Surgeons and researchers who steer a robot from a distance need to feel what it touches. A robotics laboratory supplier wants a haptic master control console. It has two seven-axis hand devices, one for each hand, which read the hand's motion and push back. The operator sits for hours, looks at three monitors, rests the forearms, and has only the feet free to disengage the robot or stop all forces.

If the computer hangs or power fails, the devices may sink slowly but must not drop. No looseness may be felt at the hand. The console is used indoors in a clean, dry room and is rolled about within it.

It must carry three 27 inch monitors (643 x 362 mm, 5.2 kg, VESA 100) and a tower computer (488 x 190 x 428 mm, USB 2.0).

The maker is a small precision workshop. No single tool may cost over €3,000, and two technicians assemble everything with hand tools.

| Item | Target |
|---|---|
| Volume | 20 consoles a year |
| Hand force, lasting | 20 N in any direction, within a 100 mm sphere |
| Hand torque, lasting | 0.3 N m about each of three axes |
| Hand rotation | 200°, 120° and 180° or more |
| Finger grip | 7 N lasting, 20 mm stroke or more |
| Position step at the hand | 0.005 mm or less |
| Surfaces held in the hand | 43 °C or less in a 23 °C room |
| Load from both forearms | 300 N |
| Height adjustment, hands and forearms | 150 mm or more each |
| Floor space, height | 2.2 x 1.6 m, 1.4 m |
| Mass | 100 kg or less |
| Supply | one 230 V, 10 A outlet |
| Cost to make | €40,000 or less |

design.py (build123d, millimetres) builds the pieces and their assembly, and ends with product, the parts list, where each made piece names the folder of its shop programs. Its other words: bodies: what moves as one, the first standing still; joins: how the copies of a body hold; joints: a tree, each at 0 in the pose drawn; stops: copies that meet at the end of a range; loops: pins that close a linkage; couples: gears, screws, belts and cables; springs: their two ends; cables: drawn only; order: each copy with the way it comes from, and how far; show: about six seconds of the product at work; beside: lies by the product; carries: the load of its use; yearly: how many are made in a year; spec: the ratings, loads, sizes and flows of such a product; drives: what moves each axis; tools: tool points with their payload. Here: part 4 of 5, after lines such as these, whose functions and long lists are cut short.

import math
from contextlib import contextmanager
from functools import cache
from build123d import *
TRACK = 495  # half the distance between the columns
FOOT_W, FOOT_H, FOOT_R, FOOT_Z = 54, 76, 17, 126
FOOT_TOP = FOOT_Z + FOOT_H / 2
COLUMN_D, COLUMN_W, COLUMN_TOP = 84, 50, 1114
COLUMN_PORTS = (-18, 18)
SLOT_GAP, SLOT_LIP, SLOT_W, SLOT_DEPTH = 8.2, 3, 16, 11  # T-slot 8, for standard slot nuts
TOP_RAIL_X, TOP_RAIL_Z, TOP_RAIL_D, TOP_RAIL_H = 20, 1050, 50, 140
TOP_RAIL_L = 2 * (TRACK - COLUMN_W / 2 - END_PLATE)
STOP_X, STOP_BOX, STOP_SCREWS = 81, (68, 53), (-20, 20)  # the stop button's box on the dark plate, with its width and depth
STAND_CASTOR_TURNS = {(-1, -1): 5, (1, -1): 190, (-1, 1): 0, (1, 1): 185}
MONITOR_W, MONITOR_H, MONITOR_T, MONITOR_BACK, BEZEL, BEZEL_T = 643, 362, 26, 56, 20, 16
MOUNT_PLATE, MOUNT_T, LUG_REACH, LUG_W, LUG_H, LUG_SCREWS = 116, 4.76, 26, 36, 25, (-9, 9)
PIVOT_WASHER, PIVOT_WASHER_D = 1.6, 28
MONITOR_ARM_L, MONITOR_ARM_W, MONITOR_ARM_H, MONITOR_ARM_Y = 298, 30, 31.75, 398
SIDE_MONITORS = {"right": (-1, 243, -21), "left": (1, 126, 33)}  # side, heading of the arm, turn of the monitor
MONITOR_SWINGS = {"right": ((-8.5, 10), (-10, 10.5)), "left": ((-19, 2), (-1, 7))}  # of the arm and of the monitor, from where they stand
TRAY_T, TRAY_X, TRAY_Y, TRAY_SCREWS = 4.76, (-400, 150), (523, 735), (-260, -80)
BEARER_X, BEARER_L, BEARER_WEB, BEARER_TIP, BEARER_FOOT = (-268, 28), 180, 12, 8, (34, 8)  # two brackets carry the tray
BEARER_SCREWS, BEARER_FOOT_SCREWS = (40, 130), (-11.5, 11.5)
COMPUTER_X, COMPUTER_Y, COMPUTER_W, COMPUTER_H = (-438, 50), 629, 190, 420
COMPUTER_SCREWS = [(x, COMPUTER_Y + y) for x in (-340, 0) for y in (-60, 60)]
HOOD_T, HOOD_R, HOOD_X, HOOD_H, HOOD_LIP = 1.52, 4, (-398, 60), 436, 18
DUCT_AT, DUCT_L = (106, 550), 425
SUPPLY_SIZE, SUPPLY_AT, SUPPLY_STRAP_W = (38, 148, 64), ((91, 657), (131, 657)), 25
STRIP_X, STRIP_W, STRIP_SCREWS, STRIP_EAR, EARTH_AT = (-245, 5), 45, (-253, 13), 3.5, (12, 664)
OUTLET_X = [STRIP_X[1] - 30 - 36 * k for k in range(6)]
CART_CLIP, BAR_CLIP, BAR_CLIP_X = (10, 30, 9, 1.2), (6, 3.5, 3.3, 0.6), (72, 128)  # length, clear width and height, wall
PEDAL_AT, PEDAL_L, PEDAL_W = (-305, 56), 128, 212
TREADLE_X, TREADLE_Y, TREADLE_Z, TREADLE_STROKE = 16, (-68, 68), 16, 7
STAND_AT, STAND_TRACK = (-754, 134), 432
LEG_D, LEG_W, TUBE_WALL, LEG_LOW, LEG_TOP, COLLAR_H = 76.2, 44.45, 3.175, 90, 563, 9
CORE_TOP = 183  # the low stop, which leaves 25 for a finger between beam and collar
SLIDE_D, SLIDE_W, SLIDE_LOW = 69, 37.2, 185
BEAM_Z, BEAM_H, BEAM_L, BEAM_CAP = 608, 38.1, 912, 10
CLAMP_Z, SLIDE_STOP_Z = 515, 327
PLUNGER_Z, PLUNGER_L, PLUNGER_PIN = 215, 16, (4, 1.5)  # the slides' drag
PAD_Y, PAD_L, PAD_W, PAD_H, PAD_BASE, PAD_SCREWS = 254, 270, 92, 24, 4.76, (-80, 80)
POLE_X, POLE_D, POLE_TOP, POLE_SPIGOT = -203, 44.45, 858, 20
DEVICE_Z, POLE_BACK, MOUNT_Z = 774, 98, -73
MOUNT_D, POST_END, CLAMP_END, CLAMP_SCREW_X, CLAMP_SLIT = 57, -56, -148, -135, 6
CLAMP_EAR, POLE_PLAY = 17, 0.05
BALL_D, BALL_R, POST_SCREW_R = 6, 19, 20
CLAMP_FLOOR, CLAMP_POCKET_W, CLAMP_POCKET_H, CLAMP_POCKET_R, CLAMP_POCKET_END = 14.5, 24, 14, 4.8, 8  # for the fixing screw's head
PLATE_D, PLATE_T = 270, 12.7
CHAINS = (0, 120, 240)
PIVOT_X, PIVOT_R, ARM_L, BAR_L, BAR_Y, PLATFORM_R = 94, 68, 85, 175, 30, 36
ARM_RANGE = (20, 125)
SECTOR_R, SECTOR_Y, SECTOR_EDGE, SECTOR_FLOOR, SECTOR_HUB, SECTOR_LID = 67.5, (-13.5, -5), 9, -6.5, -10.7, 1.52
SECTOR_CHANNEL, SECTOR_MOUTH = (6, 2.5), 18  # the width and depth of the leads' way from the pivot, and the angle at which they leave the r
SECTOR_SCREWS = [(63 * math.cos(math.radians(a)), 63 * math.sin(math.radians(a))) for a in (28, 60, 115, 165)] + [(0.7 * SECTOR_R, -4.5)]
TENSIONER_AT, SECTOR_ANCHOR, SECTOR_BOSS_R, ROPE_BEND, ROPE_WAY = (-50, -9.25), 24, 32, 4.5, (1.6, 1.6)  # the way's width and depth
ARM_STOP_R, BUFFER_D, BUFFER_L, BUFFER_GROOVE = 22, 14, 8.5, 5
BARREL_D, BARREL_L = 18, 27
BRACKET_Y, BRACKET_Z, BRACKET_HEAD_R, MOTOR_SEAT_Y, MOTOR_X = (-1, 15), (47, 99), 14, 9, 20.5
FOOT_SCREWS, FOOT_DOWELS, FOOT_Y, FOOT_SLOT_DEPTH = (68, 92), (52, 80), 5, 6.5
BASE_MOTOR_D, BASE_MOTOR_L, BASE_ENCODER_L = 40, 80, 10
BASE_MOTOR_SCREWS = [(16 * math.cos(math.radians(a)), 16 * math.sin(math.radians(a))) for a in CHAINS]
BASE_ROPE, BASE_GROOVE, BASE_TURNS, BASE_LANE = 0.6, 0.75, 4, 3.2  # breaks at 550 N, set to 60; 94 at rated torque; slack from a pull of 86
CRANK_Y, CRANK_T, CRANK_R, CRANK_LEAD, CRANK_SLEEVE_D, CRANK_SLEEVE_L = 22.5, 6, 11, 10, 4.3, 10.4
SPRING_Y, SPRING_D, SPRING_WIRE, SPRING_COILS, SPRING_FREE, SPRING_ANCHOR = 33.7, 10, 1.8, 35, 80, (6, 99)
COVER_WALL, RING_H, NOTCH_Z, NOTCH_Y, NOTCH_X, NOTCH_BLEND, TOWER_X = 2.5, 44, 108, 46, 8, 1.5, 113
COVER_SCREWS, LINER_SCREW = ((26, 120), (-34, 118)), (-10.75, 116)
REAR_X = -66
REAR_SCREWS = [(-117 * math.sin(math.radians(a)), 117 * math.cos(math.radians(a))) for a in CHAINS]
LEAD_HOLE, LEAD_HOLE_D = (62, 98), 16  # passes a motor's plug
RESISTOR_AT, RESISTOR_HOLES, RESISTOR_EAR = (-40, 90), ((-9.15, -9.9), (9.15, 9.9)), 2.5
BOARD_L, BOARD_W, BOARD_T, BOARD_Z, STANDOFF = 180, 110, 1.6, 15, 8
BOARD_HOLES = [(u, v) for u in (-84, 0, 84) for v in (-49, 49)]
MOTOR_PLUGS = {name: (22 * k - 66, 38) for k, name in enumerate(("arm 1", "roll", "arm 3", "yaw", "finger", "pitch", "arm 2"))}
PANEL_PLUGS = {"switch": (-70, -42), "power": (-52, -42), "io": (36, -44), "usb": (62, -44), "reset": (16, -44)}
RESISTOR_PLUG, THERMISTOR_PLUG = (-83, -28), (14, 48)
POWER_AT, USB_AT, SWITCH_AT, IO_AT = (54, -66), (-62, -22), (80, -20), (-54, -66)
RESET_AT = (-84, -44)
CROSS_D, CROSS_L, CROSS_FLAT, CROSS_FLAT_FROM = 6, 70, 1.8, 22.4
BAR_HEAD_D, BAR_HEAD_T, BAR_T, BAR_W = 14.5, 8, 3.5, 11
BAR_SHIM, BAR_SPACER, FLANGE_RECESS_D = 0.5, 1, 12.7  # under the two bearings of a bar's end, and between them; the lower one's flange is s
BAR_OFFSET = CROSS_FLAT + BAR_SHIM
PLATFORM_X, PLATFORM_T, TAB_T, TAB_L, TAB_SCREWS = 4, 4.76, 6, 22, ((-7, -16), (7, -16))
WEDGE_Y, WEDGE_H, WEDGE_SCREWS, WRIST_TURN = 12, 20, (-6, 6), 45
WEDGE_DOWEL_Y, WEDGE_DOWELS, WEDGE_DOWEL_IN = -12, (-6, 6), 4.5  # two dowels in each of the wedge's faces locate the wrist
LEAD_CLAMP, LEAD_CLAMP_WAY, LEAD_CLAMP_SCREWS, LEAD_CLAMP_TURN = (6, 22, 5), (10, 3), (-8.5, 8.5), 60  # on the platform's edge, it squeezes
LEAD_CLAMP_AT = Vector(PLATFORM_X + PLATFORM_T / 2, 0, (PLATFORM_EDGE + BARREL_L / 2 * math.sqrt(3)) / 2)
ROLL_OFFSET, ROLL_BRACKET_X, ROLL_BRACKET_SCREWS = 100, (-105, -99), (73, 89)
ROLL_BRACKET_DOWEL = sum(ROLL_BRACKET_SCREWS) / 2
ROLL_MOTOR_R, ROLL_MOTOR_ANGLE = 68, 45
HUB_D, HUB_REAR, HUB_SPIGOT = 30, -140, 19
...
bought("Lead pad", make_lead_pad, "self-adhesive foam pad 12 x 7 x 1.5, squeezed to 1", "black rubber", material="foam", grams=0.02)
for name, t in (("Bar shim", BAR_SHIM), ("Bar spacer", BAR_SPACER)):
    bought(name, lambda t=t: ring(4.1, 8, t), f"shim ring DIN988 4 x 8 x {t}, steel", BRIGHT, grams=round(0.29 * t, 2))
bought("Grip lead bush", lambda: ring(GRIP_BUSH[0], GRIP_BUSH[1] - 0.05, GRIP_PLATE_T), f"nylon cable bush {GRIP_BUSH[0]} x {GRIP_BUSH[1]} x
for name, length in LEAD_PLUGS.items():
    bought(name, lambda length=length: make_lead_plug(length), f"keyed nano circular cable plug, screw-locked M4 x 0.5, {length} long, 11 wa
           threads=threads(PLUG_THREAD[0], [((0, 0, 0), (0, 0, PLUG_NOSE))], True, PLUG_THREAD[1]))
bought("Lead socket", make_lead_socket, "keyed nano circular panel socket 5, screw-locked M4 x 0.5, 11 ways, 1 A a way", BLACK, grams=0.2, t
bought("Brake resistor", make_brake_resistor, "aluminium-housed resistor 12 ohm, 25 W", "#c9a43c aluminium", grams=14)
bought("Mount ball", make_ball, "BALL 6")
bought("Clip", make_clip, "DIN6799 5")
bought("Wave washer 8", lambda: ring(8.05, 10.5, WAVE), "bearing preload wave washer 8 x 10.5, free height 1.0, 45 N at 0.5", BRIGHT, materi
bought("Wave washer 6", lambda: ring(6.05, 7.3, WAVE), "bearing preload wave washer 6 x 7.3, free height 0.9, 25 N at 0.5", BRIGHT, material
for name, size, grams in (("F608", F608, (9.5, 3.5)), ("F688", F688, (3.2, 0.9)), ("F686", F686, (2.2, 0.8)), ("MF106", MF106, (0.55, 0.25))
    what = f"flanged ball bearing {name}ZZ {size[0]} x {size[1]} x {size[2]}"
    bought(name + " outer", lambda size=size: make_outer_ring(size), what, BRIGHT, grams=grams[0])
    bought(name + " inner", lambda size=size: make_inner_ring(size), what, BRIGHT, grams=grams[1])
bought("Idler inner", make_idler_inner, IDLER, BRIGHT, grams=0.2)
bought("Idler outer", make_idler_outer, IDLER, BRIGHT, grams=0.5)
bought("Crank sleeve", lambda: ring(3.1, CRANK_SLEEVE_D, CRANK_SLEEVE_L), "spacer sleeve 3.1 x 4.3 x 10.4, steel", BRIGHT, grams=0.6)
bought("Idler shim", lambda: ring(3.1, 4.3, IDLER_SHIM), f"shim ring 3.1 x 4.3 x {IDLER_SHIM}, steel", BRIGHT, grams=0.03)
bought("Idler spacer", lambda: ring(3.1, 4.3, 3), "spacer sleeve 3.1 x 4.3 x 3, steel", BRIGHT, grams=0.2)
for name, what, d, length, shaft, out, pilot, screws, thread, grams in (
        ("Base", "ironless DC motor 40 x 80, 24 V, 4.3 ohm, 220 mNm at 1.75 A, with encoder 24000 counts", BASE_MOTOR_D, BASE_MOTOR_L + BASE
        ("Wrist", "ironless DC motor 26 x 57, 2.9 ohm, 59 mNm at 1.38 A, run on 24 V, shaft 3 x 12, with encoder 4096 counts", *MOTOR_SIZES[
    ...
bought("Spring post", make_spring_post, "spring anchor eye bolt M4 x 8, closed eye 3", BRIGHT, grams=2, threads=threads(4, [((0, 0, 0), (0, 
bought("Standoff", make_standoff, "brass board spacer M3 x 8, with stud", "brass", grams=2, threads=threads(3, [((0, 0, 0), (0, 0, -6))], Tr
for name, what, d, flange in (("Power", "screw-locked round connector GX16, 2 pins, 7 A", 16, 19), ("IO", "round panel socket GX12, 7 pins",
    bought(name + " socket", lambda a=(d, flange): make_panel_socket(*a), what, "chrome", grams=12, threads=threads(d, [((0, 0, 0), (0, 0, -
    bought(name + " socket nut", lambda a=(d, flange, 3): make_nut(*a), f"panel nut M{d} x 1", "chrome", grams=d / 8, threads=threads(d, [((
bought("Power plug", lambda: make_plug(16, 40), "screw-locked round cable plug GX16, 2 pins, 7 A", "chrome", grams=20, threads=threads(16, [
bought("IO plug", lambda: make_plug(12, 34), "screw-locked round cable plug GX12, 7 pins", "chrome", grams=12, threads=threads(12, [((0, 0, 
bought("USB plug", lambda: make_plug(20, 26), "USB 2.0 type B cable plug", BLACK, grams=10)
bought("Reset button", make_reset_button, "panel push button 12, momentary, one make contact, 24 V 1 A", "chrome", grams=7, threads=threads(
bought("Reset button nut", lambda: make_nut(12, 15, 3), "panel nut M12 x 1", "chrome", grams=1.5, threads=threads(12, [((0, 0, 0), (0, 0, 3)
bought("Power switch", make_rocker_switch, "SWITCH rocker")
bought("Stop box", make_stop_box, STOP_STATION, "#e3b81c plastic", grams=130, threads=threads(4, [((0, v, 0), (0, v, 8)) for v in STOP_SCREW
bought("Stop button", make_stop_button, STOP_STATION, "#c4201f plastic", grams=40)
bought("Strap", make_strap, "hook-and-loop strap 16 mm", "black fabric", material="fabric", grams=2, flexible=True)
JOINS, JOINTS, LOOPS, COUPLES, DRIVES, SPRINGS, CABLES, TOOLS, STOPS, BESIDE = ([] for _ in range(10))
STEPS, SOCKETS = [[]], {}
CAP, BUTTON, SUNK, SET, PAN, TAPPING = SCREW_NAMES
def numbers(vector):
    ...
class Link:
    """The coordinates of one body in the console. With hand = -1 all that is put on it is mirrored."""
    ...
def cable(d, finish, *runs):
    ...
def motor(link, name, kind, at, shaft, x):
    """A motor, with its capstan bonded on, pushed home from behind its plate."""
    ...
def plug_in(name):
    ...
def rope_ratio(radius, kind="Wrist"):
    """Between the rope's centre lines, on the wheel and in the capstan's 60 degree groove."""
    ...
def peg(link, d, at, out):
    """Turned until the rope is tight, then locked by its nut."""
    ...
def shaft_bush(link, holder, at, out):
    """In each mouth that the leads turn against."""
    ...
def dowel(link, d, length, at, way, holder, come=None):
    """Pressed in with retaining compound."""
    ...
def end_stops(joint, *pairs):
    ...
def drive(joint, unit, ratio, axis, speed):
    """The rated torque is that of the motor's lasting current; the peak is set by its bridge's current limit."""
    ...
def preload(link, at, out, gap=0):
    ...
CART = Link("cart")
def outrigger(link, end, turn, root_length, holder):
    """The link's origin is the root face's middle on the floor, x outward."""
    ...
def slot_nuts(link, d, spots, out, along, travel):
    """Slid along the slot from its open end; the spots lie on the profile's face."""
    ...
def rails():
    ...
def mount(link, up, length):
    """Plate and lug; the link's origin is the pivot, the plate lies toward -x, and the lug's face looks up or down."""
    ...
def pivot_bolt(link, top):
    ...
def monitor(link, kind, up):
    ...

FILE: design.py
def monitors():
    x, washer, sunk_head = TOP_RAIL_X - TOP_RAIL_D / 2 - LUG_REACH, (0, 0, -PIVOT_WASHER / 2), MONITOR_ARM_H - 9 + PIVOT_WASHER / 2
    middle = CART.moved((x, 0, TOP_RAIL_Z))
    for y in (0, -MONITOR_ARM_Y, MONITOR_ARM_Y):
        mount(middle.moved((0, y, 0), Z, 180), Z, 14)
    middle.put("Pivot washer", washer, come=Z)
    monitor(middle, "Stereo", -Z)
    pivot_bolt(middle, LUG_H + PIVOT_WASHER / 2)
    MONITORS["middle"] = middle
    for tag, (side, heading, turn) in SIDE_MONITORS.items():
        root = middle.moved((0, side * MONITOR_ARM_Y, 0))
        arm = root.moved(degrees=heading, body=f"{tag} monitor arm")
        MONITORS[tag] = end = arm.moved((MONITOR_ARM_L, 0, 0), Z, turn - heading, f"{tag} monitor")
        inner = root.put("Pivot washer", washer, come=Z)
        with arm.group(arm.body, Z, MONITOR_H):
            monitor(end, "Stereo" if tag == "right" else "Plain", Z)
            outer = end.put("Pivot washer", washer, come=Z, travel=MONITOR_H / 2)
            bar = arm.put("Monitor arm", (0, 0, PIVOT_WASHER / 2), come=Z, travel=MONITOR_H / 2)
            pivot_bolt(end, sunk_head)
        pivot_bolt(root, sunk_head)
        root.hinge(arm.body, arm, (0, 0, 0), Z, MONITOR_SWINGS[tag][0], holds_by=[inner, bar])
        arm.hinge(end.body, end, (MONITOR_ARM_L, 0, 0), Z, MONITOR_SWINGS[tag][1], holds_by=[outer, bar])


def computer():
    under, deck = CART.moved((0, 0, FOOT_TOP)), CART.moved((0, 0, FOOT_TOP + TRAY_T))
    with CART.group("computer", Y, 80):
        tray = under.put("Tray")
        for x in BEARER_X:
            CART.put("Tray bearer", (x, TRACK + FOOT_W / 2, FOOT_Z), come=-Z)
        deck.screws(BUTTON, 6, 14, [(*at, 0) for at in bearer_screws()], Z)
        deck.put("Computer", come=Z)
        under.screws(BUTTON, 4, 12, [(x, y, 0) for x, y in COMPUTER_SCREWS], -Z)
        with CART.group("hood", X, 520):
            inner = deck.put("Hood half")
            outer = deck.put("Hood half", (sum(HOOD_X), sum(TRAY_Y), 0), Z, -X, come=Y, join=(inner, "weld"))
            for (x, y), half in zip(hood_screws(), (inner, outer) * 2):
                deck.put("Clinch nut", (x, y, HOOD_T), come=Z, travel=10, join=(half, "press"))
        under.screws(BUTTON, 4, 10, [(x, y, 0) for x, y in hood_screws()], -Z)
        duct = deck.put("Cable duct", (*DUCT_AT, 0), come=Z)
        under.screws(BUTTON, 8, 20, [(DUCT_AT[0] + u, DUCT_AT[1], 0) for u in COLUMN_PORTS], -Z)
        deck.put("Column cap", (*DUCT_AT, DUCT_L), come=Z, join=(duct, "glue"))
        for at in SUPPLY_AT:
            deck.put("Power supply", (*at, 0), come=Z, join=(tray, "rests"))
        deck.put("Supply strap", in_place="wound", join=(tray, "tie"))  # closed on itself by hook and loop
        under.put("Power strip", (0, COMPUTER_Y, 0), come=-Z)
        under.screws(BUTTON, 4, 8, [(x, COMPUTER_Y, -STRIP_EAR) for x in STRIP_SCREWS], -Z)
        under.put("Earth washer", (*EARTH_AT, 0), -Z, come=-Z)
        under.screws(BUTTON, 4, 6, [(*EARTH_AT, -1.3)], -Z)
    CART.screws(CAP, 6, 20, [(x + u, TRACK + FOOT_W / 2 + BEARER_FOOT[1], FOOT_Z) for x in BEARER_X for u in BEARER_FOOT_SCREWS], Y)
    deck.screws(BUTTON, 6, 14, [(x, TRACK, 0) for x in TRAY_SCREWS], Z)


def pedal():
    base = CART.moved((*PEDAL_AT, 0))
    treadles = [base.moved((TREADLE_X, y, TREADLE_Z), body=f"{tag} pedal") for tag, y in zip(POSES, TREADLE_Y)]
    copies = [base.copy("Pedal base")] + [treadle.copy("Treadle") for treadle in treadles]
    base.step(copies, -X)
    for treadle, y, copy in zip(treadles, TREADLE_Y, copies[1:]):
        base.hinge(treadle.body, treadle, (TREADLE_X, y, TREADLE_Z), -Y, (0, TREADLE_STROKE), holds_by=[copies[0], copy])  # a spring inside the pedal lifts it
    BESIDE.extend(copies)


def stop_button():
    """Within reach of someone at the cart's right side; the right monitor hides it from the seat."""
    at = (STOP_X, COLUMN_W / 2 - TRACK, TOP_RAIL_Z)
    CART.step([CART.copy(name, at, -Y) for name in ("Stop box", "Stop button")], -Y)
    CART.screws(BUTTON, 4, 12, [(STOP_X, -TOP_RAIL_L / 2, TOP_RAIL_Z + v) for v in STOP_SCREWS], Y)


def stand():
    floor = CART.moved((*STAND_AT, 0))
    rest = floor.moved(body="armrest")
    legs = [floor.moved((0, side * STAND_TRACK, 0), Z, 90 - 90 * side) for side in (-1, 1)]
    with CART.group("stand", -X, 300):
        with floor.group("armrest"):
            beam = rest.put("Beam", (0, 0, BEAM_Z + BEAM_H / 2))
            tops = [leg.moved(body=rest.body) for leg in legs]
            slides = [top.put("Leg slide", come=-Z, join=(beam, "weld")) for top in tops]
            for top in tops:
                top.put("Beam cap", (0, BEAM_L / 2 - STAND_TRACK, BEAM_Z + BEAM_H / 2), Y, come=Y, join=(beam, "glue"))
            for y in (-PAD_Y, PAD_Y):
                base = rest.put("Pad base", (0, y, BEAM_Z + BEAM_H), come=Z)
                rest.put("Forearm pad", (0, y, BEAM_Z + BEAM_H + PAD_BASE), come=Z, join=(base, "glue"))
                rest.screws(BUTTON, 5, 10, [(0, y + v, BEAM_Z + BEAM_H - TUBE_WALL) for v in PAD_SCREWS], -Z, BEAM_H)
        for side, leg, top in zip((-1, 1), legs, tops):
            (nut,) = slot_nuts(leg, 8, [(0, SLIDE_W / 2, CLAMP_Z)], Y, -Z, lambda at: at.Z - SLIDE_LOW + 12)
            (pin,) = top.screws(SET, 4, 8, [(0, SLIDE_W / 2 - SLOT_DEPTH + 4.5, SLIDE_STOP_Z)], Y, 10)
            top.put("Drag plunger", (0, LEG_W / 2 - TUBE_WALL, PLUNGER_Z), Y, come=Y)  # the two rub with about 70 N: the 38 N armrest stays where it is let go
            with leg.group(f"leg {side + 2}", -Z, LEG_TOP + 12 - SLIDE_LOW):
                tube = leg.put("Leg")
                core = leg.put("Leg core", come=-Z, travel=CORE_TOP - LEG_LOW + 10)
                leg.put("Leg collar", (0, 0, LEG_TOP), come=Z, join=(tube, "glue"))
                for end in (-1, 1):
                    outrigger(floor.moved((end * LEG_D / 2, side * STAND_TRACK, 0), Z, 90 - 90 * end), end, STAND_CASTOR_TURNS[end, side], 25, core)
            leg.put("Clamp lever", (0, LEG_W / 2, CLAMP_Z), Y, (-0.27, 0, -0.96), come=Y)
    low, high = CORE_TOP - SLIDE_LOW, CLAMP_Z - SLIDE_STOP_Z - 12
    floor.hinge("armrest height", rest, (0, STAND_TRACK, LEG_TOP), Z, (low, high), type="slide", holds_by=[nut, slides[1]])
    STOPS.extend({"joint": "armrest height", "at": at, "between": between} for at, between in ((low, [slides[1], core]), (high, [pin, nut])))


def chain_pose(platform, degrees):
    """The arm's angle from the centre line, the bars' slope and their swing, for a platform centre."""
    (y, z), = turned_by([platform[1:]], -degrees)
    dx, dz = platform[0] - PIVOT_X, z + PLATFORM_R - PIVOT_R
    span = math.hypot(dx, dz)
    arm = math.atan2(dz, dx) + math.acos((ARM_L ** 2 + span ** 2 - BAR_L ** 2 + y ** 2) / (2 * ARM_L * span))
    slope = math.atan2(dz - ARM_L * math.sin(arm), dx - ARM_L * math.cos(arm))
    return math.degrees(arm), math.degrees(slope), math.degrees(math.asin(y / BAR_L))


def cross_shaft(housing_link, shaft, housing, at):
    """The shaft's link has x along the bars; the bars lie on its -z side."""
    for out in (Y, -Y):
        housing_link.bearing("F686", shaft, housing, Vector(at) + out * BARREL_L / 2, out, F686)
    shaft.put("Cross shaft", z=Y, x=-Z, come=Y, travel=55)
    shaft.put("Wave washer 6", Y * (WAVE - CLIP_Z), -Y, come=-Y)
    shaft.put("Clip", Y * -CLIP_Z, -Y, -Z, come=Z, travel=10)


PIVOT_END = BRACKET_Y[0] - F608[4] + PIVOT_SHAFT[1] + SHAFT_THREAD + PIVOT_TAIL


def delta_arm(base, tag, k, pose):
    chain, (angle, slope, _) = base.moved(axis=X, degrees=CHAINS[k]), pose
    name, pivot = f"{tag} arm {k + 1}", (PIVOT_X, 0, PIVOT_R)
    arm = chain.moved(pivot, Y, -angle, name)
    elbow = arm.moved((ARM_L, 0, 0), Y, angle - slope, f"{tag} elbow {k + 1}")
    chain.hinge(name, arm, pivot, -Y, [v - angle for v in ARM_RANGE])
    arm.hinge(elbow.body, elbow, (ARM_L, 0, 0), Y)
    near, far = BRACKET_Y[0] - F608[4], BRACKET_Y[1] + F608[4]
    chain.put("Slot liner", come=X)
    chain.screws(BUTTON, 3, 12, [(NOTCH_X - 2, *LINER_SCREW)], X)
    with chain.group(name, X, 130):
        bracket = chain.put("Arm bracket")
        for z in FOOT_DOWELS:
            dowel(chain, PIN_D, 12, (6, FOOT_Y, z), -X, bracket)
        tip = Vector(PIVOT_X - ARM_STOP_R, BRACKET_Y[0] - BUFFER_L, PIVOT_R)
        pin = dowel(chain, ARM_PIN_D, 20, tip + Y * 20, -Y, bracket)
        buffer = chain.put("Stop buffer", tip, Y, come=-Y, join=(pin, "press"))
        unit = motor(chain, f"{tag} motor {k + 1}", "Base", (MOTOR_X, MOTOR_SEAT_Y, PIVOT_R), -Y, X)
        chain.screws(CAP, 3, 12, [(MOTOR_X + u, BRACKET_Y[0] + 3.5, PIVOT_R + v) for u, v in BASE_MOTOR_SCREWS], -Y)
        for y, out in zip(BRACKET_Y, (-Y, Y)):
            chain.bearing("F608", arm, bracket, (PIVOT_X, y, PIVOT_R), out, F608)
        with chain.group(name + " sector", -Y, 50):
            sector = arm.put("Sector arm")
            shaft = arm.put("Pivot shaft", (0, near, 0), Y, Vector(*polar(1, 90 - CRANK_LEAD), 0).rotate(Axis.X, -90), come=-Y, travel=45, join=(sector, "press"))
            arm.put("Sector lid", (0, SECTOR_Y[0], 0), -Y, come=-Y)
            arm.screws(BUTTON, 2.5, 6, [(u, SECTOR_Y[0] - SECTOR_LID, v) for u, v in SECTOR_SCREWS], -Y)
            peg(arm, 4, (*TENSIONER_AT, -SECTOR_EDGE), -Z)
            cross_shaft(arm, elbow, sector, (ARM_L, 0, 0))
        preload(arm, (0, far, 0), Y)
        if k == 0:
            crank = arm.moved((0, CRANK_Y, 0), Y, -CRANK_LEAD)
            crank.put("Spring crank", z=Y, come=Y)
            crank.screws(SET, 3, 4, [(0, CRANK_T / 2, -7.15)], -Z)
            crank.put("Crank sleeve", (CRANK_R, CRANK_T, 0), Y, come=Y)
            crank.put("Washer M3", (CRANK_R, CRANK_T + CRANK_SLEEVE_L, 0), Y, come=Y)
            crank.screws(BUTTON, 3, 16, [(CRANK_R, CRANK_T + CRANK_SLEEVE_L + WASHER_M3, 0)], Y)
        shaft_bush(arm, shaft, Y * PIVOT_END, Y)
    chain.screws(CAP, 4, 16, [(4.7 - PLATE_T, FOOT_Y, z) for z in FOOT_SCREWS], -X)
    drive(name, unit, -rope_ratio(SECTOR_R, "Base"), "arm", 540)
    end_stops(name, (sector, buffer))
    if k == 0:
        chain.put("Spring post", (0, SPRING_Y, SPRING_ANCHOR[1]), X, Z, come=X, travel=10)
        start, pin = chain.point((SPRING_ANCHOR[0], SPRING_Y, SPRING_ANCHOR[1])), crank.point((CRANK_R, SPRING_Y - CRANK_Y, 0))
        spring, length = f"Balance spring {tag}", round((pin - start).length + (CRANK_SLEEVE_D + SPRING_WIRE) / 2, 1)  # one hook goes through the eye, the other round the crank's sleeve
        SHAPES[spring], PIECES[spring] = lambda: balance_spring(length), {"folder": f"balance_spring_{tag}", "material": "spring steel", "finish": "zinc steel"}
        SPRING_LENGTHS[tag] = length
        along = (pin - start).normalized()
        copy = CART.put(spring, start, along, along.cross(chain.way(Y)), come=chain.way(Z))
        SPRINGS.append({"copy": copy, "from": ["cart", numbers(start)], "to": [arm.body, numbers(start + along * length)]})
    return chain, arm, elbow


def bars(tag, k, elbow, wrist_shaft, swing):
    links = []
    for side in (-1, 1):
        bar = elbow.moved((0, side * BAR_Y, 0), Z, swing, f"{tag} bar {k + 1}{'ab'[side > 0]}")
        elbow.hinge(bar.body, bar, (0, side * BAR_Y, 0), Z)
        if side < 0:
            bar.hinge(wrist_shaft.body, wrist_shaft, (BAR_L, 0, 0), Z)
        else:
            bar.loop(wrist_shaft, (BAR_L, 0, 0), Z)
        for shaft in (elbow, wrist_shaft):
            shaft.put("Bar shim", (0, side * BAR_Y, -CROSS_FLAT), -Z, come=-Z, travel=5)
        with bar.group(bar.body, Y * side, 14):
            piece = bar.put("Link bar", (BAR_L / 2, 0, -BAR_OFFSET), -Z, X * -side)
            for x, shaft in ((0, elbow), (BAR_L, wrist_shaft)):  # back to back; the spacer's thickness sets their preload
                bar.bearing("F694", shaft, piece, (x, 0, -BAR_OFFSET - F694[4]), Z, F694)
                bar.moved(body=shaft.body).put("Bar spacer", (x, 0, -BAR_OFFSET - F694[2]), -Z, come=-Z, travel=6)
                bar.bearing("F694", shaft, piece, (x, 0, -BAR_OFFSET - BAR_HEAD_T), -Z, F694)
            for x in BAR_CLIP_X if side < 0 else ():
                bar.put("Bar clip", (x, 0, -BAR_OFFSET - BAR_T), -Z, come=-Z, travel=8, join=(piece, "glue"))
        for shaft in (elbow, wrist_shaft):
            shaft.screws(BUTTON, 4, 14, [(0, side * BAR_Y, -BAR_OFFSET - 2 * F694[2] - BAR_SPACER)], -Z)
        links.append(bar)
    return links


def on_drum(roll, r, degrees, z):
    """A point of the roll drum, which is the same piece on both hands."""
    return Vector(ROLL_DRUM_X - z, *polar(r, DRUM_CLOCK - roll.hand * degrees))


ROLL_END = ROLL_BRACKET_X[0] + 3 - ROLL_SHAFT[1] - SHAFT_THREAD
PITCH_END, YAW_END = SIDE_ARM_Y[1] + 1 - WRIST_SHAFT[1] - SHAFT_THREAD, CARRIER_Z[0] - 1 + WRIST_SHAFT[1] + SHAFT_THREAD

def wrist(mount, tag, roll_angle, pitch_angle, yaw_angle):
    """The mount's origin is the hand's centre, on the platform's body."""
    roll = mount.moved(axis=X, degrees=roll_angle, body=f"{tag} roll")
    pitch = roll.moved(axis=Y, degrees=pitch_angle, body=f"{tag} pitch")
    yaw = pitch.moved(axis=Z, degrees=yaw_angle, body=f"{tag} yaw")
    lever = yaw.moved((*LEVER_AT, LEVER_Z), body=f"{tag} finger")
    for parent, child, axis, limits, angle in ((mount, roll, X, ROLL_RANGE, roll_angle), (roll, pitch, Y, PITCH_RANGE, pitch_angle), (pitch, yaw, Z, YAW_RANGE, yaw_angle)):
        parent.hinge(child.body, child, (0, 0, 0), axis, [v - angle for v in limits])
    yaw.hinge(lever.body, lever, (*LEVER_AT, 0), Z, (-LEVER_STROKE / 2, LEVER_STROKE / 2))
    (b0, b1), (d0, d1), (y0, y1), (mx, mz), plate_x = ROLL_BRACKET_X, DISC_X, SIDE_ARM_Y, PITCH_MOTOR_AT, HUB_REAR - MOTOR_PLATE_T
    head, clock = mount.moved(axis=X, degrees=ROLL_MOTOR_ANGLE), Vector(0, *polar(1, DRUM_CLOCK))

    bracket = mount.put("Roll bracket", ((b0 + b1) / 2, 0, 0), X, Y, come=X, over="z")
    mount.screws(BUTTON, 4, 12, [(b1, y, 0) for y in ROLL_BRACKET_SCREWS], X)
    with head.group(f"{tag} roll hub", -X, 30):
        hub = head.put("Roll hub", (HUB_REAR, 0, 0), X, Y)
        for x, out in ((b0 + 2, X), (HUB_REAR - 2, -X)):
            head.bearing("F688", roll, hub, (x, 0, 0), out, F688)
        with head.group(f"{tag} roll drive", -X, 60):
            motor_plate = head.put("Roll motor plate", (HUB_REAR, 0, 0), -X, Y)
            for axis, at in WRIST_SOCKETS.items():
                head.put("Lead socket", (HUB_REAR, *at), X, come=X, travel=10, join=(motor_plate, "glue"))
                SOCKETS[f"{tag} {axis}"] = head, Vector(HUB_REAR + 1 - PLUG_NOSE, *at), X, "Lead plug"
            roll_motor = motor(head, f"{tag} roll motor", "Wrist", (HUB_REAR, ROLL_MOTOR_R, 0), -X, Y)
            head.screws(SUNK, 2, 8, [(plate_x, ROLL_MOTOR_R + u, 0) for u in MOTOR_SCREWS], -X)
        head.screws(SUNK, 2.5, 8, [(plate_x, *at) for at in HUB_SCREWS], -X)
        sleeve = head.put("Roll motor sleeve", (HUB_REAR, ROLL_MOTOR_R, 0), X, come=X, travel=50, join=(motor_plate, "glue"))
    head.screws(BUTTON, 2.5, 10, [(b1, *at) for at in HUB_SCREWS], X)
    head.put("Roll motor cap", (b1, ROLL_MOTOR_R, 0), X, -Z, come=X, join=(bracket, "glue"))
    for name in ("roll motor", *WRIST_SOCKETS):
        plug_in(f"{tag} {name}")
    for out in (Z, -Z):
        head.put("Web cover", (HUB_REAR + WEB_COVER_L / 2, 0, 0), out, Y, come=out, travel=8, join=(sleeve, "glue"))

    with roll.group(f"{tag} roll disc", X, 70):
        plate = roll.put("Roll disc")
        roll_shaft = roll.put("Roll shaft", (b0 + 3, 0, 0), -X, clock, come=X, travel=80, join=(plate, "press"))
        end_stops(roll.body, *[(dowel(roll, PIN_D, 12, (d1, *at), -X, plate), bracket) for at in roll_stops()])
        with roll.group(f"{tag} disc lid", X, 30):
            lid = roll.put("Disc lid", (d1 + DISC_LID / 2, 0, 0), X, Y, over="z")
            roll.put("Lead pad", (d1, *[0.7 * v for v in DISC_LEAD]), -X, (0, *DISC_LEAD), come=-X, join=(lid, "glue"))  # grips the leads in their groove
        roll.screws(BUTTON, 2.5, 6, [(d1 + DISC_LID, *at) for at in DISC_SCREWS], X)
    roll.put("Wave washer 8", (HUB_REAR - 3, 0, 0), -X, come=-X)
    roll.put("Roll drum", (ROLL_DRUM_X, 0, 0), -X, clock, come=-X)
    roll.put("Shaft nut", (ROLL_DRUM_X - ROLL_DRUM_L, 0, 0), -X, come=-X)
    roll.screws(SET, 3, 5, [X * (ROLL_DRUM_X - DRUM_SET_SCREW) + clock * (ROLL_FLAT + 5)], clock)
    peg(roll, 3, on_drum(roll, *DRUM_PEG, DRUM_RIM[1]), -X)
    shaft_bush(roll, roll_shaft, X * ROLL_END, -X)
    head.put("Drum cover", (plate_x, 0, 0), -X, Y, come=-X)
    head.screws(CAP, 2.5, 6, [(plate_x - 3, *at) for at in DRUM_COVER_SCREWS], -X)

    with roll.group(f"{tag} side arm", -Y, 70):
        arm = roll.put("Side arm")
        for y, out in ((y1, Y), (SIDE_BOSS_Y, -Y)):
            roll.bearing("F688", pitch, arm, (0, y, 0), out, F688)
        pin = dowel(roll, PIN_D, 8, (-PITCH_STOP_R, y0, 0), Y, arm)
        face, across = y1 + PITCH_SEAT_H, X.rotate(Axis.Y, PITCH_MOTOR_TURN)
        with roll.group(f"{tag} pitch drive", Y):
            roll.put("Pitch motor seat", (mx, y1, mz), Y)
            pitch_motor = motor(roll, f"{tag} pitch motor", "Pitch", (mx, face, mz), -Y, across)
            roll.screws(SUNK, 2, 8, [Vector(mx, face - MOTOR_PLATE_T, mz) + across * u for u in MOTOR_SCREWS], -Y)
            roll.put("Pitch motor cover", (mx, face, mz), Y, come=Y, travel=60)
            roll.screws(PAN, 2, 5, [(mx, face - MOTOR_PLATE_T / 2, mz - roll.hand * MOTOR_COVER_D / 2)], Z * -roll.hand)
            plug_in(f"{tag} pitch motor")
        roll.screws(SUNK, 2, 8, [(mx, y0, mz + v) for v in PITCH_SEAT_SCREWS], -Y)
        for n, (x, z) in enumerate(IDLERS):
            idler = roll.moved(body=f"{tag} idler {n + 1}")
            roll.hinge(idler.body, idler, (x, 0, z), Y)
            roll.put("Idler spacer", (x, y1, z), Y, come=Y)
            roll.step([roll.copy("Idler inner", (x, y1 + 3, z), Y), idler.copy("Idler outer", (x, y1 + 3, z), Y)], Y)
            roll.put("Idler shim", (x, y1 + 6, z), Y, come=Y)
            roll.screws(PAN, 3, 10, [(x, y1 + 6 + IDLER_SHIM, z)], Y)
        with pitch.group(f"{tag} carrier", Y):
            sector = pitch.put("Pitch sector")
            pitch_shaft = pitch.put("Wrist shaft", (0, y1 + 1, 0), -Y, come=Y, travel=40, join=(sector, "press"))
            for z in PITCH_PEGS:
                peg(pitch, 3, (PITCH_EDGE, sum(PITCH_Y) / 2, z), X)
            end_stops(pitch.body, (sector, pin))
            carrier = pitch.put("Grip carrier", come=Y)
            peg(pitch, 3, (*polar(ANCHOR_WELL_R, YAW_PEG), CARRIER_Z[1]), Z)
            pitch.screws(SUNK, 2.5, 10, [(x, PITCH_Y[0], z) for x, z in CARRIER_SCREWS], -Y)
            for z, out in zip(CARRIER_Z, (-Z, Z)):
                pitch.bearing("F688", yaw, carrier, (0, 0, z), out, F688)
            shaft_bush(pitch, carrier, (0, CARRIER_LEAD_Y, CARRIER_Z[1]), Z)
            pitch.put("Carrier lid", (0, 0, CARRIER_Z[0]), come=-Z, travel=5, over="x", join=(carrier, "glue"))
            pitch.put("Bar clip", (0, PITCH_Y[1] + 6, 25), Y, Z, come=Y, travel=8, join=(carrier, "glue"))
        preload(pitch, (0, SIDE_BOSS_Y - 1, 0), -Y)
        shaft_bush(pitch, pitch_shaft, Y * PITCH_END, -Y)
    roll.screws(SUNK, 3, 10, [(x, y0, z) for x, z in SIDE_ARM_SCREWS], -Y)
    roll.put("Side lid", (0, y0, 0), -Y, come=-Y)
    roll.screws(SUNK, 2, 5, [(x, y0 - SIDE_LID, z) for x, z in SIDE_LID_SCREWS], -Y)
    roll.put("Pitch cap", (0, y0 - SIDE_LID, 0), -Y, come=-Y)
    roll.screws(CAP, 2.5, 8, [(PITCH_CAP_SCREW[0], y0 - SIDE_LID - PITCH_CAP_FLOOR, 0)], -Y, PITCH_CAP_H)

    with yaw.group(f"{tag} grip", -Z, 40):
        frame, top = yaw.put("Grip frame"), YAW_MOTOR_Z + MOTOR_PLATE_T
        yaw_shaft = yaw.put("Wrist shaft", (0, 0, CARRIER_Z[0] - 1), come=-Z, travel=40, join=(frame, "press"))
        end_stops(yaw.body, (dowel(yaw, PIN_D, 12, (YAW_STOP_R, 0, top - 7), Z, frame), carrier))
        yaw_motor = motor(yaw, f"{tag} yaw motor", "Yaw", (YAW_MOTOR_X, 0, YAW_MOTOR_Z), Z, Y)
        yaw.screws(SUNK, 2, 8, [(YAW_MOTOR_X, u, top) for u in MOTOR_SCREWS], Z)
        with yaw.group(f"{tag} gripper", path=[numbers(yaw.way(-Z) * 4), numbers(yaw.way((-1, 1, 0)) * 80)]):
            deck = yaw.put("Grip plate")
            yaw.put("Lever post", (*LEVER_AT, 0), come=-Z, join=(deck, "press"))
            pin = dowel(yaw, PIN_D, 12, LEVER_PIN, Z, deck)
            yaw.put("Grip lead bush", (*GRIP_LEAD, 0), come=-Z, join=(deck, "glue"))
            grip_motor = motor(yaw, f"{tag} grip motor", "Grip", (*GRIP_MOTOR_AT, 0), Z, -Y)
            yaw.screws(SUNK, 2, 8, [(GRIP_MOTOR_AT[0], GRIP_MOTOR_AT[1] + u, GRIP_PLATE_T) for u in MOTOR_SCREWS], Z)
            with lever.group(f"{tag} lever", Z, 50):
                finger = lever.put("Finger lever")
                for z, out in ((0, -Z), (LEVER_HUB_L, Z)):
                    lever.bearing("MF106", yaw, finger, (0, 0, z), out, MF106)
                peg(lever, 3, (LEVER_PEG_X, LEVER_BAR[0], LEVER_T / 2), -Y)
                cup = lever.put("Finger cup", come=-Z)
                lever.screws(TAPPING, 2.2, 13, [(x, 0.5, LEVER_T) for x in CUP_SCREWS], Z)
                lever.put("Strap", FINGER_AT, over="x", in_place="wound", join=(cup, "tie"))  # both straps are closed by hook and loop
            yaw.put("Wave washer 6", (*LEVER_AT, LEVER_CLIP_Z - WAVE), come=Z, travel=8)
            yaw.put("Clip", (*LEVER_AT, LEVER_CLIP_Z), Z, -Y, come=Y, travel=10)
            lever.put("Lever cap", (0, 0, LEVER_HUB_L), come=Z, join=(finger, "glue"))
        end_stops(lever.body, (finger, pin))
        yaw.screws(SUNK, 2, 14, [(*at, FRAME_Z[1]) for at in GRIP_POSTS], Z)
        plug_in(f"{tag} yaw motor")
        plug_in(f"{tag} grip motor")
    preload(yaw, (0, 0, CARRIER_Z[1] + 1), Z)
    shaft_bush(yaw, yaw_shaft, Z * YAW_END, Z)
    yaw.put("Finger band", come=Z, travel=50, turn={"at": numbers(yaw.point((YAW_MOTOR_X, 0, 0))), "axis": numbers(yaw.way(Z)), "angle": BAND_SWING * yaw.hand})
    yaw.screws(SUNK, 2.5, 8, [(x, GRIP_R, z) for x, z in FRAME_SCREWS], Y)
    shell = yaw.put("Thumb shell", path=[numbers(yaw.way(-Y) * 20), numbers(yaw.way(-Z) * 100)])
    yaw.screws(SUNK, 2.5, 8, [(x, -GRIP_R, z) for x, z in (FRAME_SCREWS[0], LEG_SCREWS[0])], -Y)
    yaw.put("Finger shell", path=[numbers(yaw.way(Y)), numbers(yaw.way(-Z) * 75)])
    yaw.screws(SUNK, 2.5, 8, [(x, GRIP_R, z) for x, z in LEG_SCREWS], Y)
    yaw.screws(TAPPING, 2.2, 9.5, [(SHELL_TIE[0], 3, SHELL_TIE[1])], Y)
    yaw.put("Strap", THUMB_AT, Z, -X, over="x", in_place="wound", join=(shell, "tie"))
    yaw.put("Grip cap", come=Z)
    yaw.screws(PAN, 2, 6, [(YAW_MOTOR_X + GRIP_R, 0, top - 2)], X)

    drive(roll.body, roll_motor, -rope_ratio(ROLL_DRUM_R), "roll", 1200)
    drive(pitch.body, pitch_motor, -rope_ratio(PITCH_R), "pitch", 1200)
    drive(yaw.body, yaw_motor, rope_ratio(YAW_R), "yaw", 1200)
    drive(lever.body, grip_motor, -rope_ratio(LEVER_ARC, "Finger"), "finger", 600)
    TOOLS.append({"on": shell, "at": numbers(yaw.point((0, 0, 0))), "payload_kg": 2})
    return head, roll, pitch, yaw, lever


SPRING_LENGTHS, DEVICES, MONITORS = {}, {}, {}


def device(tag, hand):
    heading, centre, *angles = POSES[tag]
    base = CART.moved((POLE_X, -hand * TRACK, DEVICE_Z), Z, heading).moved((POLE_BACK, 0, 0))
    poses = [chain_pose(centre, a) for a in CHAINS]
    platform = base.moved(centre, body=f"{tag} platform")
    with base.group(f"{tag} device", Z, POLE_TOP - DEVICE_Z - MOUNT_Z + MOUNT_D / 2 + 2):
        base.put("Base plate")
        with base.group(f"{tag} post", -X):
            post = base.put("Rear post", (-PLATE_T, 0, MOUNT_Z), -X, Z)
            for a in CHAINS:
                u, v = polar(BALL_R, a)
                base.put("Mount ball", (POST_END, v, MOUNT_Z + u), come=-X, join=(post, "glue"))
        base.screws(CAP, 5, 16, [(-5.7, *at) for at in post_screws()], X)
        chains = [delta_arm(base, tag, k, pose) for k, pose in enumerate(poses)]
        for chain, _, _ in chains:
            chain.put("Front cover", path=[numbers(chain.way(X) * (TOWER_X + 2)), numbers(chain.way((0, *polar(1, 20))) * 160)])
            chain.screws(BUTTON, 3, 12, [(NOTCH_X - 2, *at) for at in cover_screws()], X, 30)
        base.put("Brake resistor", (-PLATE_T, *RESISTOR_AT), -X, -Y, come=-X)
        base.screws(PAN, 3, 8, [(-PLATE_T - RESISTOR_EAR, *at) for at in resistor_screws()], -X)
        spots = [(u, BOARD_Z + v) for u, v in BOARD_HOLES]
        base.step([base.copy("Standoff", (-PLATE_T, *at), -X) for at in spots], -X, 10)
        base.put("Controller board", (-PLATE_T - STANDOFF, 0, BOARD_Z), -X, -Y, come=-X)
        base.screws(PAN, 3, 6, [(-PLATE_T - STANDOFF - BOARD_T, *at) for at in spots], -X)
        with base.group(f"{tag} rear cover", -X, 70):
            cover = base.put("Rear cover")
            for name, at in (("Power socket", POWER_AT), ("IO socket", IO_AT), ("USB socket", USB_AT), ("Reset button", RESET_AT)):
                base.put(name, (REAR_X, *at), -X, come=-X)
                base.put(name + " nut", (REAR_X + COVER_WALL, *at), X, come=X)
            base.put("Power switch", (REAR_X, *SWITCH_AT), -X, Z, come=-X, join=(cover, "snap"))
        base.screws(CAP, 3, 12, [(-PLATE_T - 4, *at) for at in REAR_SCREWS], -X)
        clamp = base.put("Pole clamp", (POST_END, 0, MOUNT_Z), -X, Z, come=-X)
        base.screws(BUTTON, 8, 30, [(POST_END - CLAMP_FLOOR, 0, MOUNT_Z)], -X, side=Z * -MOUNT_D)

        shafts = []
        with platform.group(f"{tag} platform", X, 60):
            platform.put("Platform")
            for k, a in enumerate(CHAINS):
                corner = platform.moved(axis=X, degrees=a).moved((0, 0, PLATFORM_R))
                shaft = corner.moved(axis=Y, degrees=-poses[k][1], body=f"{tag} knuckle {k + 1}")
                with corner.group(shaft.body, -X):
                    cross_shaft(corner, shaft, corner.put("Barrel block"), (0, 0, 0))
                if k == 0:
                    shaft.hinge(platform.body, platform, (0, 0, 0), Y)
                for side in (-1, 1) if k else ():  # the barrel's two ball bearings close the loop
                    shaft.loop(platform, (0, side * (BARREL_L - F686[2]) / 2, 0), Y, type="ball")
                shafts.append(shaft)
            front = PLATFORM_X + PLATFORM_T
            platform.screws(SUNK, 3, 10, [(front, *at) for at in platform_screws()], X)
            face = Link(platform.body, platform.place, hand).moved((front, 0, 0))
            hand_centre = face.moved((0, WEDGE_Y, 0), Z, WRIST_TURN).moved((-ROLL_BRACKET_X[0], -ROLL_OFFSET, 0))
            with face.group(f"{tag} wedge", X, 20):
                wedge = face.put("Wedge", over="z")
                for z in WEDGE_DOWELS:
                    dowel(face, PIN_D, 8, (WEDGE_DOWEL_IN, WEDGE_DOWEL_Y, z), -X, wedge)
                    dowel(hand_centre, PIN_D, 8, (ROLL_BRACKET_X[0] - WEDGE_DOWEL_IN, ROLL_BRACKET_DOWEL, z), X, wedge)
            face.screws(CAP, 3, 10, [(-PLATFORM_T, 0, z) for z in WEDGE_SCREWS], -X)
        edge = face.moved((-front, 0, 0), X, LEAD_CLAMP_TURN).moved(LEAD_CLAMP_AT)
        edge.put("Lead clamp", come=Z, travel=10)
        edge.screws(CAP, 2, 10, [(0, y, LEAD_CLAMP[2]) for y in LEAD_CLAMP_SCREWS], Z)
        links = [bars(tag, k, chains[k][2], shafts[k], poses[k][2]) for k in range(3)]
        DEVICES[tag] = base, chains, links, edge, hand_centre, wrist(hand_centre, tag, *angles)
    base.screws(CAP, 8, 30, [(CLAMP_SCREW_X, -CLAMP_EAR, MOUNT_Z)], -Y)
    JOINS.append([clamp, f"Pole-{1 if hand > 0 else 2}", "clamp"])
    for name, at in (("Power", POWER_AT), ("IO", IO_AT), ("USB", USB_AT)):
        base.put(name + " plug", (REAR_X, *at), -X, come=-X, travel=30, join=(f"USB socket-{len(DEVICES)}", "press") if name == "USB" else None)


# Screws in moving links, set screws and castor stems take a medium thread-locker. Caps and sleeves that are listed as glued
# are stuck on with a dab of silicone, and pull off by hand
rails()
computer()
device("right", 1)
device("left", -1)
monitors()
pedal()
stop_button()
stand()


def make_balance_spring(tag):
    return balance_spring(SPRING_LENGTHS[tag])


# ---------------------------------------------------------------- ropes and harness

# Each wrist motor has one high-flex lead without a splice, in a slippery jacket of 1.5: two AWG 28 for the motor, four AWG 36 for the encoder, and in the yaw motor's
# two more for the thermistor. It is threaded by its bare end as each joint closes, and soldered to its socket last. No bend is tighter than three diameters' radius.
# The three leads fill half of the roll shaft's bush, and twist over the shaft's length. Along the bars, pale silicone sleeves hold them.
STEEL_ROPE, PALE, WIRES, DARK = "#77797c steel", "#dfe3e6 rubber", "#2a2a2c plastic", "black rubber"
LEAD_D, HARNESS_LANES = 3, (3.3, 0, -3.3)


def wrap(link, centre, u, v, r, angles, rise=(0, 0)):
    """Rope on a drum, from one angle to the other; the angles run from u toward v."""
    (a0, a1), spots = angles, []
    count = math.ceil(abs(a1 - a0) / (30 if r > 10 else 90))
    for k in range(count + 1):
        c, s = polar(1, a0 + (a1 - a0) * k / count)
        spots.append((Vector(centre) + (u * c + v * s) * r + u.cross(v) * (rise[0] + (rise[1] - rise[0]) * k / count), (v * c - u * s) * (a1 - a0)))
    return link.via(*spots)


def tail(link, *points):
    """The end of a rope, from the wheel's rim to its crimp or peg."""
    points = [Vector(p) for p in points]
    return link.via(*[(p, b - a) for p, a, b in zip(points, [points[0], *points], [*points[1:], points[-1]])])


def bent(link, r, *corners):
    """A lead that runs straight from corner to corner, and takes each at that radius."""
    corners = [Vector(p) for p in corners]
    spots = [(corners[0], corners[1] - corners[0])]
    for before, at, after in zip(corners, corners[1:], corners[2:]):
        a, b = (at - before).normalized(), (after - at).normalized()
        half = math.radians(a.get_angle(b)) / 2
        spots += [(at - a * r * math.tan(half), a), (at + (b - a).normalized() * r * (1 / math.cos(half) - 1), a + b), (at + b * r * math.tan(half), b)]
    return link.via(*spots, (corners[-1], corners[-1] - corners[-2]))


def backward(run):
    return [[body, at, [-v + 0.0 for v in way]] for body, at, way in reversed(run)]


def rope(frame, wheel, rotor, centre, u, v, radius, distance, ends, lane, tails, crossed=True, kind="Wrist"):
    """Anchored twice on the wheel, and wound right-handed round the capstan that lies at that distance along u."""
    (d, capstan, groove, _), turns = ROPES[kind], 360 * ROPES[kind][3]
    big, small = radius + d / 2, (capstan + d) / 2
    leaves = math.degrees(math.acos((big + (small if crossed else -small)) / distance))
    coil = (180 - leaves, 180 + leaves - turns) if crossed else (-leaves, leaves + turns - 360)
    lay = frame.hand * (-1 if crossed else 1)
    walk, half = -sum(ends) / 720 * rope_ratio(radius, kind) * groove, abs(coil[1] - coil[0]) / 720 * groove
    on, off = lay * (walk - half), lay * (walk + half)
    wheel, rotor = frame.moved(body=wheel.body), frame.moved(body=rotor)
    start, end = wrap(wheel, centre, u, v, big, (ends[0], -leaves), (-lay * lane, on)), wrap(wheel, centre, u, v, big, (leaves, ends[1]), (off, lay * lane))
    start[-1][0] = end[0][0] = frame.body  # where it leaves the wheel stays with the motor
    cable(d, STEEL_ROPE, backward(tails[0]), start, wrap(rotor, Vector(centre) + u * distance, u, v, small, coil, (on, off)), end, tails[1])


def pitch_rope(tag, roll, pitch, angle):
    """It passes between the two idlers on its way to the capstan and back."""
    y, big, idler, small = sum(PITCH_Y) / 2, PITCH_R + WRIST_ROPE / 2, 3.5 + 0.7 * WRIST_ROPE, (WRIST_CAPSTAN_D + WRIST_ROPE) / 2
    (x, low), (_, high) = IDLERS
    leaves = math.degrees(math.acos((big + idler) / math.hypot(x, high)) + math.atan2(high, -x))
    slope = math.degrees(math.atan2(-PITCH_MOTOR_AT[1], x - PITCH_MOTOR_AT[0]))
    (drum, high_up), half = peg_drum(3), roll.hand * (WRIST_TURNS - 0.5) * WRIST_GROOVE / 2
    top, bottom = (tail(pitch, (PITCH_EDGE - 2, y, side * rim), (PITCH_EDGE - 0.1, y, side * (rim - 1.5)), (PITCH_EDGE + high_up, y + drum, z)) for side, rim, z in zip((1, -1), (big - 0.1, big - 1.4), PITCH_PEGS))
    cable(WRIST_ROPE, STEEL_ROPE, backward(top), wrap(pitch, (0, y, 0), X, Z, big, (90, 180 - leaves + angle)), wrap(roll, (x, y, high), X, Z, idler, (-leaves, slope - 90)),
          wrap(roll.moved(body=f"{tag} pitch motor"), (PITCH_MOTOR_AT[0], y, PITCH_MOTOR_AT[1]), X, Z, small, (slope + 90, slope - 90 + 360 * WRIST_TURNS), (-half, half)),
          wrap(roll, (x, y, low), X, Z, idler, (slope + 90, leaves)), wrap(pitch, (0, y, 0), X, Z, big, (180 + leaves + angle, 280)), bottom)


def ropes(tag):
    _, chains, _, _, _, (head, roll, pitch, yaw, lever) = DEVICES[tag]
    _, centre, roll_angle, pitch_angle, yaw_angle = POSES[tag]
    y, (drum, wound), (arm_drum, arm_wound) = sum(SECTOR_Y) / 2, peg_drum(3), peg_drum(4)
    round_bend = lambda centre, angles: [Vector(centre) + Vector(polar(ROPE_BEND + BASE_ROPE / 2, a)) for a in angles]
    for k, (chain, arm, _) in enumerate(chains):
        angle = chain_pose(centre, CHAINS[k])[0]
        to_peg = tail(arm, *[(p.X, y + BASE_LANE, p.Y) for p in round_bend((-ROPE_BEND_AT[0], ROPE_BEND - SECTOR_EDGE), (215, 245))], (TENSIONER_AT[0], y + arm_drum, -SECTOR_EDGE - arm_wound))
        way = [(p.X, p.Y) for p in round_bend(ROPE_BEND_AT, (-25, -55, -90))] + [(SECTOR_R - 11, -BASE_ROPE / 2)]
        to_crimp = tail(arm, *[(u, y - BASE_LANE, v) for u, v in turned_by(way, SECTOR_ANCHOR)])
        rope(chain, arm, f"{tag} motor {k + 1}", (PIVOT_X, y, PIVOT_R), -X, Z, SECTOR_R, PIVOT_X - MOTOR_X, (-4 - angle, 176 - SECTOR_ANCHOR - angle), BASE_LANE, (to_peg, to_crimp), kind="Base")
    (_, front), (peg_side, rear) = DRUM_ANCHORS
    to_crimp, to_peg = ([on_drum(roll, r, a, z) for r in (ROLL_DRUM_R - 1, ROLL_DRUM_R - 5)] for a, z in DRUM_ANCHORS)
    to_peg += [on_drum(roll, DRUM_PEG[0] - 1, peg_side + 6, DRUM_RIM[1] + 0.6), on_drum(roll, DRUM_PEG[0] - drum, DRUM_PEG[1], DRUM_RIM[1] + wound)]
    middle = DRUM_CLOCK + roll_angle - ROLL_MOTOR_ANGLE
    rope(head, roll, f"{tag} roll motor", (ROLL_DRUM_X - (front + rear) / 2, 0, 0), Y, Z, ROLL_DRUM_R, ROLL_MOTOR_R, (middle - peg_side + 2, middle + peg_side - 2), (rear - front) / 2,
         [tail(roll, *to_peg), tail(roll, *to_crimp)][::roll.hand], crossed=False)
    pitch_rope(tag, roll, pitch, pitch_angle)
    z = (YAW_DRUM_Z + CARRIER_Z[1]) / 2
    to_crimp, to_peg = ([(*polar(r, a), z - yaw.hand * side * YAW_LANE) for r in (YAW_R - 1, ANCHOR_WELL_R + 0.5)] for a, side in zip(YAW_ANCHORS, (-1, 1)))
    to_peg += [(*polar(ANCHOR_WELL_R, YAW_ANCHORS[1] - 2), CARRIER_Z[1] + 0.6), (*polar(ANCHOR_WELL_R + drum, YAW_PEG), CARRIER_Z[1] + wound)]
    rope(yaw, pitch, f"{tag} yaw motor", (0, 0, z), X, Y, YAW_R, YAW_MOTOR_X, [a - 2 * side - yaw_angle for a, side in zip(YAW_ANCHORS, (-1, 1))], YAW_LANE, (tail(pitch, *to_crimp), tail(pitch, *to_peg)))
    reach = Vector(GRIP_MOTOR_AT) - Vector(LEVER_AT)
    toward = reach.normalized()
    bearing, z = math.degrees(math.atan2(toward.Y, toward.X)) % 360, LEVER_T / 2
    to_peg, to_crimp = ([(*polar(r, a), z - yaw.hand * side * LEVER_LANE) for r in (LEVER_ARC - 1, LEVER_ARC - LEVER_RIM - 1)] for a, side in zip(LEVER_ANCHORS, (-1, 1)))
    rope(yaw, lever, f"{tag} grip motor", (*LEVER_AT, LEVER_Z + z), toward, Z.cross(toward), LEVER_ARC, reach.length, [a - side - bearing for a, side in zip(LEVER_ANCHORS, (-1, 1))], LEVER_LANE,
         (tail(lever, *to_peg, (LEVER_PEG_X, LEVER_BAR[0] - wound, z + drum)), tail(lever, *to_crimp)), kind="Finger")


def to_board(base, chain, plug, shift):
    """From a plug on the controller, over its parts and through a chain's hole in the base plate."""
    (u, v), y, z = MOTOR_PLUGS[plug], LEAD_HOLE[0] + shift, LEAD_HOLE[1]
    hole_at = Vector(-42 - shift, *turned_by([(y, z)], CHAINS[chain[0]])[0])
    top = Vector(-36, -u, BOARD_Z + v)
    across = Vector(0, hole_at.Y - top.Y, hole_at.Z - top.Z).normalized()
    return base.via((top, -X), (top + across * 12 - X * 12, across), (Vector(-44, hole_at.Y, hole_at.Z) - across * 12, across)) + chain[1].via(((-30, y, z), X), ((2, y, z), X))


def chain_harness(tag, k, plugs):
    """The base motor's lead, and the wrist's: through the hollow pivot and the sector, then sleeved along a bar, in a loop to the platform and through the clamp there."""
    base, chains, links, edge, _, _ = DEVICES[tag]
    (chain, arm, _), bar, tail = chains[k], links[k][0], MOTOR_SEAT_Y + BASE_MOTOR_L - 4
    cable(LEAD_D, DARK, to_board(base, (k, chain), f"arm {k + 1}", 3), chain.via(((14, 73, 97), (0.6, 1, -0.2)), ((MOTOR_X, tail, PIVOT_R + BASE_MOTOR_D / 2), (0, 0.8, -1))))
    way, y = Vector(*polar(1, SECTOR_MOUTH), 0).rotate(Axis.X, 90), SECTOR_Y[0] + WIRE_D / 2 + 0.1
    mouth = way * (SECTOR_R - 6) + Y * (SECTOR_Y[0] + 2.2)
    for n, plug in enumerate(plugs):
        s = (2 * n + 1 - len(plugs)) * WIRE_D / 2
        cable(WIRE_D, WIRES, to_board(base, (k, chain), plug, -1 - 2 * n),
              bent(chain, WIRE_BEND, (12, 56 - 2 * n, 97), (26, 47, 95 + s), (60, 42, 72 + s), (PIVOT_X - 22, 42, PIVOT_R - 18 + s), (PIVOT_X, 38, PIVOT_R + s), (PIVOT_X, PIVOT_END + 1, PIVOT_R + s)) if k == 0 else
              bent(chain, WIRE_BEND, (12, 56 - 2 * n, 97), (26, 47, 95 + s), (60, 39, 72 + s), (PIVOT_X, 36, PIVOT_R + s), (PIVOT_X, PIVOT_END + 1, PIVOT_R + s)),
              bent(arm, WIRE_BEND, (s, 10, 0), (s, y, 0), (s, y, SECTOR_BOSS_R + 8 - s), (22, y + 1.4, SECTOR_BOSS_R + 8 - s), way * (46 + s) + Y * (y + 1.4), mouth))
    under, lane = -BAR_OFFSET - BAR_T - BAR_CLIP[3] - BAR_CLIP[2] / 2, Vector(0, HARNESS_LANES[k], HARNESS_D / 2)
    return (arm.via((mouth, way), (way * (SECTOR_R + 2) + Y * mouth.Y, way), ((ARM_L + 21, -15, 21), (0.5, -0.3, -1)))
            + bar.via(((26, 10, -2), (0.8, 0, -1)), ((57, 0, under), X), ((BAR_L - 44, 0, under), X), ((BAR_L - 24, -7, under - 14), (0.8, 0.1, -1))),
            edge.point(lane - X * 4), edge.point(lane + X * 17))


def on_link(link, point):
    """A point of the console in a link's coordinates."""
    p = (link.place.inverse() * Pos(point)).position
    return Vector(p.X, p.Y * link.hand, p.Z)


def to_plug(name, ahead):
    """The last corner of a lead, and the back of its plug."""
    _, floor, out, plug = SOCKETS[name]
    return floor + out * (LEAD_PLUGS[plug] + ahead), floor + out * LEAD_PLUGS[plug]


def wrist_harness(tag):
    """The arms' leads end in plugs at the roll motor and its plate, so that the wrist comes off whole; its own leads run from there to a plug on each motor."""
    head, roll, pitch, yaw, _ = DEVICES[tag][-1]
    behind, r = ROLL_BRACKET_X[0] - 4, WIRE_BEND
    fork = Vector(HUB_REAR + WEB_COVER_L - 4, WRIST_SOCKETS["yaw"][0] - 2, WRIST_SOCKETS["finger"][1] / 2)
    ends = (to_plug(f"{tag} roll motor", 11), ((behind + 1, 47, -24), *to_plug(f"{tag} pitch", behind - HUB_REAR - 5.5)), ((behind + 1, 41, -22), (behind + 1, fork.Y - 2, fork.Z), fork))
    for k, (plugs, end) in enumerate(zip((["roll"], ["pitch"], ["yaw", "finger"]), ends)):
        run, *clamp = chain_harness(tag, k, plugs)
        cable(HARNESS_D, PALE, run, bent(head, HARNESS_BEND, *[on_link(head, p) for p in clamp], *end))
    for axis in ("yaw", "finger"):
        cable(WIRE_D, WIRES, bent(head, r, fork, fork - X * 3, *to_plug(f"{tag} {axis}", 3)))
    rear, floor, (dy, dz) = ROLL_END - r - 0.3, DISC_X[1] - DISC_GROOVE[1] + WIRE_D / 2, DISC_LEAD
    groove, rise, cap = SIDE_ARM_Y[0] + SIDE_GROOVE[1] / 2, SIDE_GROOVE_WAY[-1], PITCH_END - r - 0.3
    clip, under, top = PITCH_Y[1] + 6 + BAR_CLIP[3] + BAR_CLIP[2] / 2, CARRIER_Z[0] + (CARRIER_LID[1] + CARRIER_GROOVE[1]) / 2, YAW_END + r + 0.3
    for axis, u, v, s in (("pitch", 0.5, -0.8, 0), ("yaw", -0.9, 0, -WIRE_D / 2), ("finger", 0.5, 0.8, WIRE_D / 2)):
        (y, z), lane = WRIST_SOCKETS[axis], 1.9 * v
        runs = bent(head, r, (HUB_REAR - 6, y, z), (rear, y, lane), (rear, u, v), (ROLL_END - 0.2, u, v))
        through = ((DISC_X[0] - 20, u, v), (floor + 0.9, u, v), (floor, dy / 4, dz / 4 + lane), (floor, dy - 1.7, dz + lane))
        if axis == "pitch":
            cable(WIRE_D, WIRES, runs, bent(roll, r, *through, (behind, dy - 1.7, dz + lane), *to_plug(f"{tag} pitch motor", r + 0.5)))
            continue
        x, (gx, gy) = SIDE_LEAD_SLOT[0] - 2, GRIP_LEAD
        runs += bent(roll, r, *through, (x, dy - 1.7, dz + lane), (x, groove, dz + s), *[(a, groove, b + s) for a, b in SIDE_GROOVE_WAY[1:]], (rise[0], cap + 1.5, rise[1] + s), (0, cap, s), (0, PITCH_END + 0.6, s))
        runs += bent(pitch, r, (s, SIDE_ARM_Y[1], 0), (s, clip, 0), (s, clip, under), (s, CARRIER_LEAD_Y + 1.2, under), (s, CARRIER_LEAD_Y - 0.4, top), (s, 0, top), (s, 0, YAW_END + 0.2))
        last = ((12.5, 0, -22), *to_plug(f"{tag} yaw motor", 6.1)) if axis == "yaw" else ((gx + s, gy - 1, -28), (16, -7, -40), *to_plug(f"{tag} grip motor", 6))
        cable(WIRE_D, WIRES, runs, bent(yaw, r, (s, 0, CARRIER_Z[0]), (s, 0, FRAME_Z[0] - 2.5), (gx - s, gy, LEVER_Z + LEVER_T - 1), (gx - s, gy, -8), *last))

def panel_wires(tag):
    """Each lies in a loop behind the board, 170 long or more, so that it is plugged in with the cover held aside."""
    base = DEVICES[tag][0]
    for plug, (y, z), depth, x in (("power", POWER_AT, 15, -53), ("switch", SWITCH_AT, 17, -58), ("usb", USB_AT, 15, -42), ("io", IO_AT, 15, -53), ("reset", RESET_AT, 15, -47)):
        (u, v), inward = PANEL_PLUGS[plug], -math.copysign(1, y)
        for s, finish in ((1.5, "red rubber"), (-1.5, DARK)) if plug in ("power", "switch", "reset") else ((0, DARK),):
            start, top = s - u, BOARD_Z + 26 + s * inward * -1
            cable(2, finish, base.via(((-30, start, BOARD_Z + v), -X), ((x, start, 15), Z), ((x, 17 * inward - u, top), Y * inward), ((x, 34 * inward - u - s, 15), -Z),
                                      ((REAR_X + depth + 9, y + 9 * inward, z + 4 + 1.6 * s), (0, -inward, -0.5)), ((REAR_X + depth, y, z + 1.6 * s), -X)))
    (u, v), (tu, tv) = MOTOR_PLUGS["yaw"], THERMISTOR_PLUG
    cable(WIRE_D, WIRES, bent(base, WIRE_BEND, (-36, -u, BOARD_Z + v), (-42, -u, BOARD_Z + v), (-42, -tu, BOARD_Z + tv), (-29, -tu, BOARD_Z + tv)))  # the thermistor's pair leaves the yaw motor's lead
    (u, v), (y, z) = RESISTOR_PLUG, RESISTOR_AT
    for s in (-1, 1):
        cable(2, "red rubber" if s > 0 else DARK, base.via(((-30, -u + 1.5 * s, BOARD_Z + v), -X), ((-41, -u + 8 + 1.5 * s, 20), Z), ((-34, 45, 76 + 1.5 * s), -Y), ((-32, y + 24 * s + 12, z - 6 + 4 * s), -Y), ((-PLATE_T - 7.5, y + 23 * s, z), X)))


def to_outlet(n):
    """Down behind the tray, and under it to an outlet of the power strip."""
    y, z, x = 650 + 8 * n, FOOT_TOP - STRIP_W / 2, OUTLET_X[n]
    return CART.via(((TRAY_X[1] + 12, y + 30, 270), -Z), ((TRAY_X[1] + 12, y + 30, FOOT_TOP + 6), -Z), ((TRAY_X[1] - 20, y + 34, z), -X), ((x + 30, y + 34, z), -X), ((x, COMPUTER_Y + STRIP_W / 2 - 4, z), -Y))
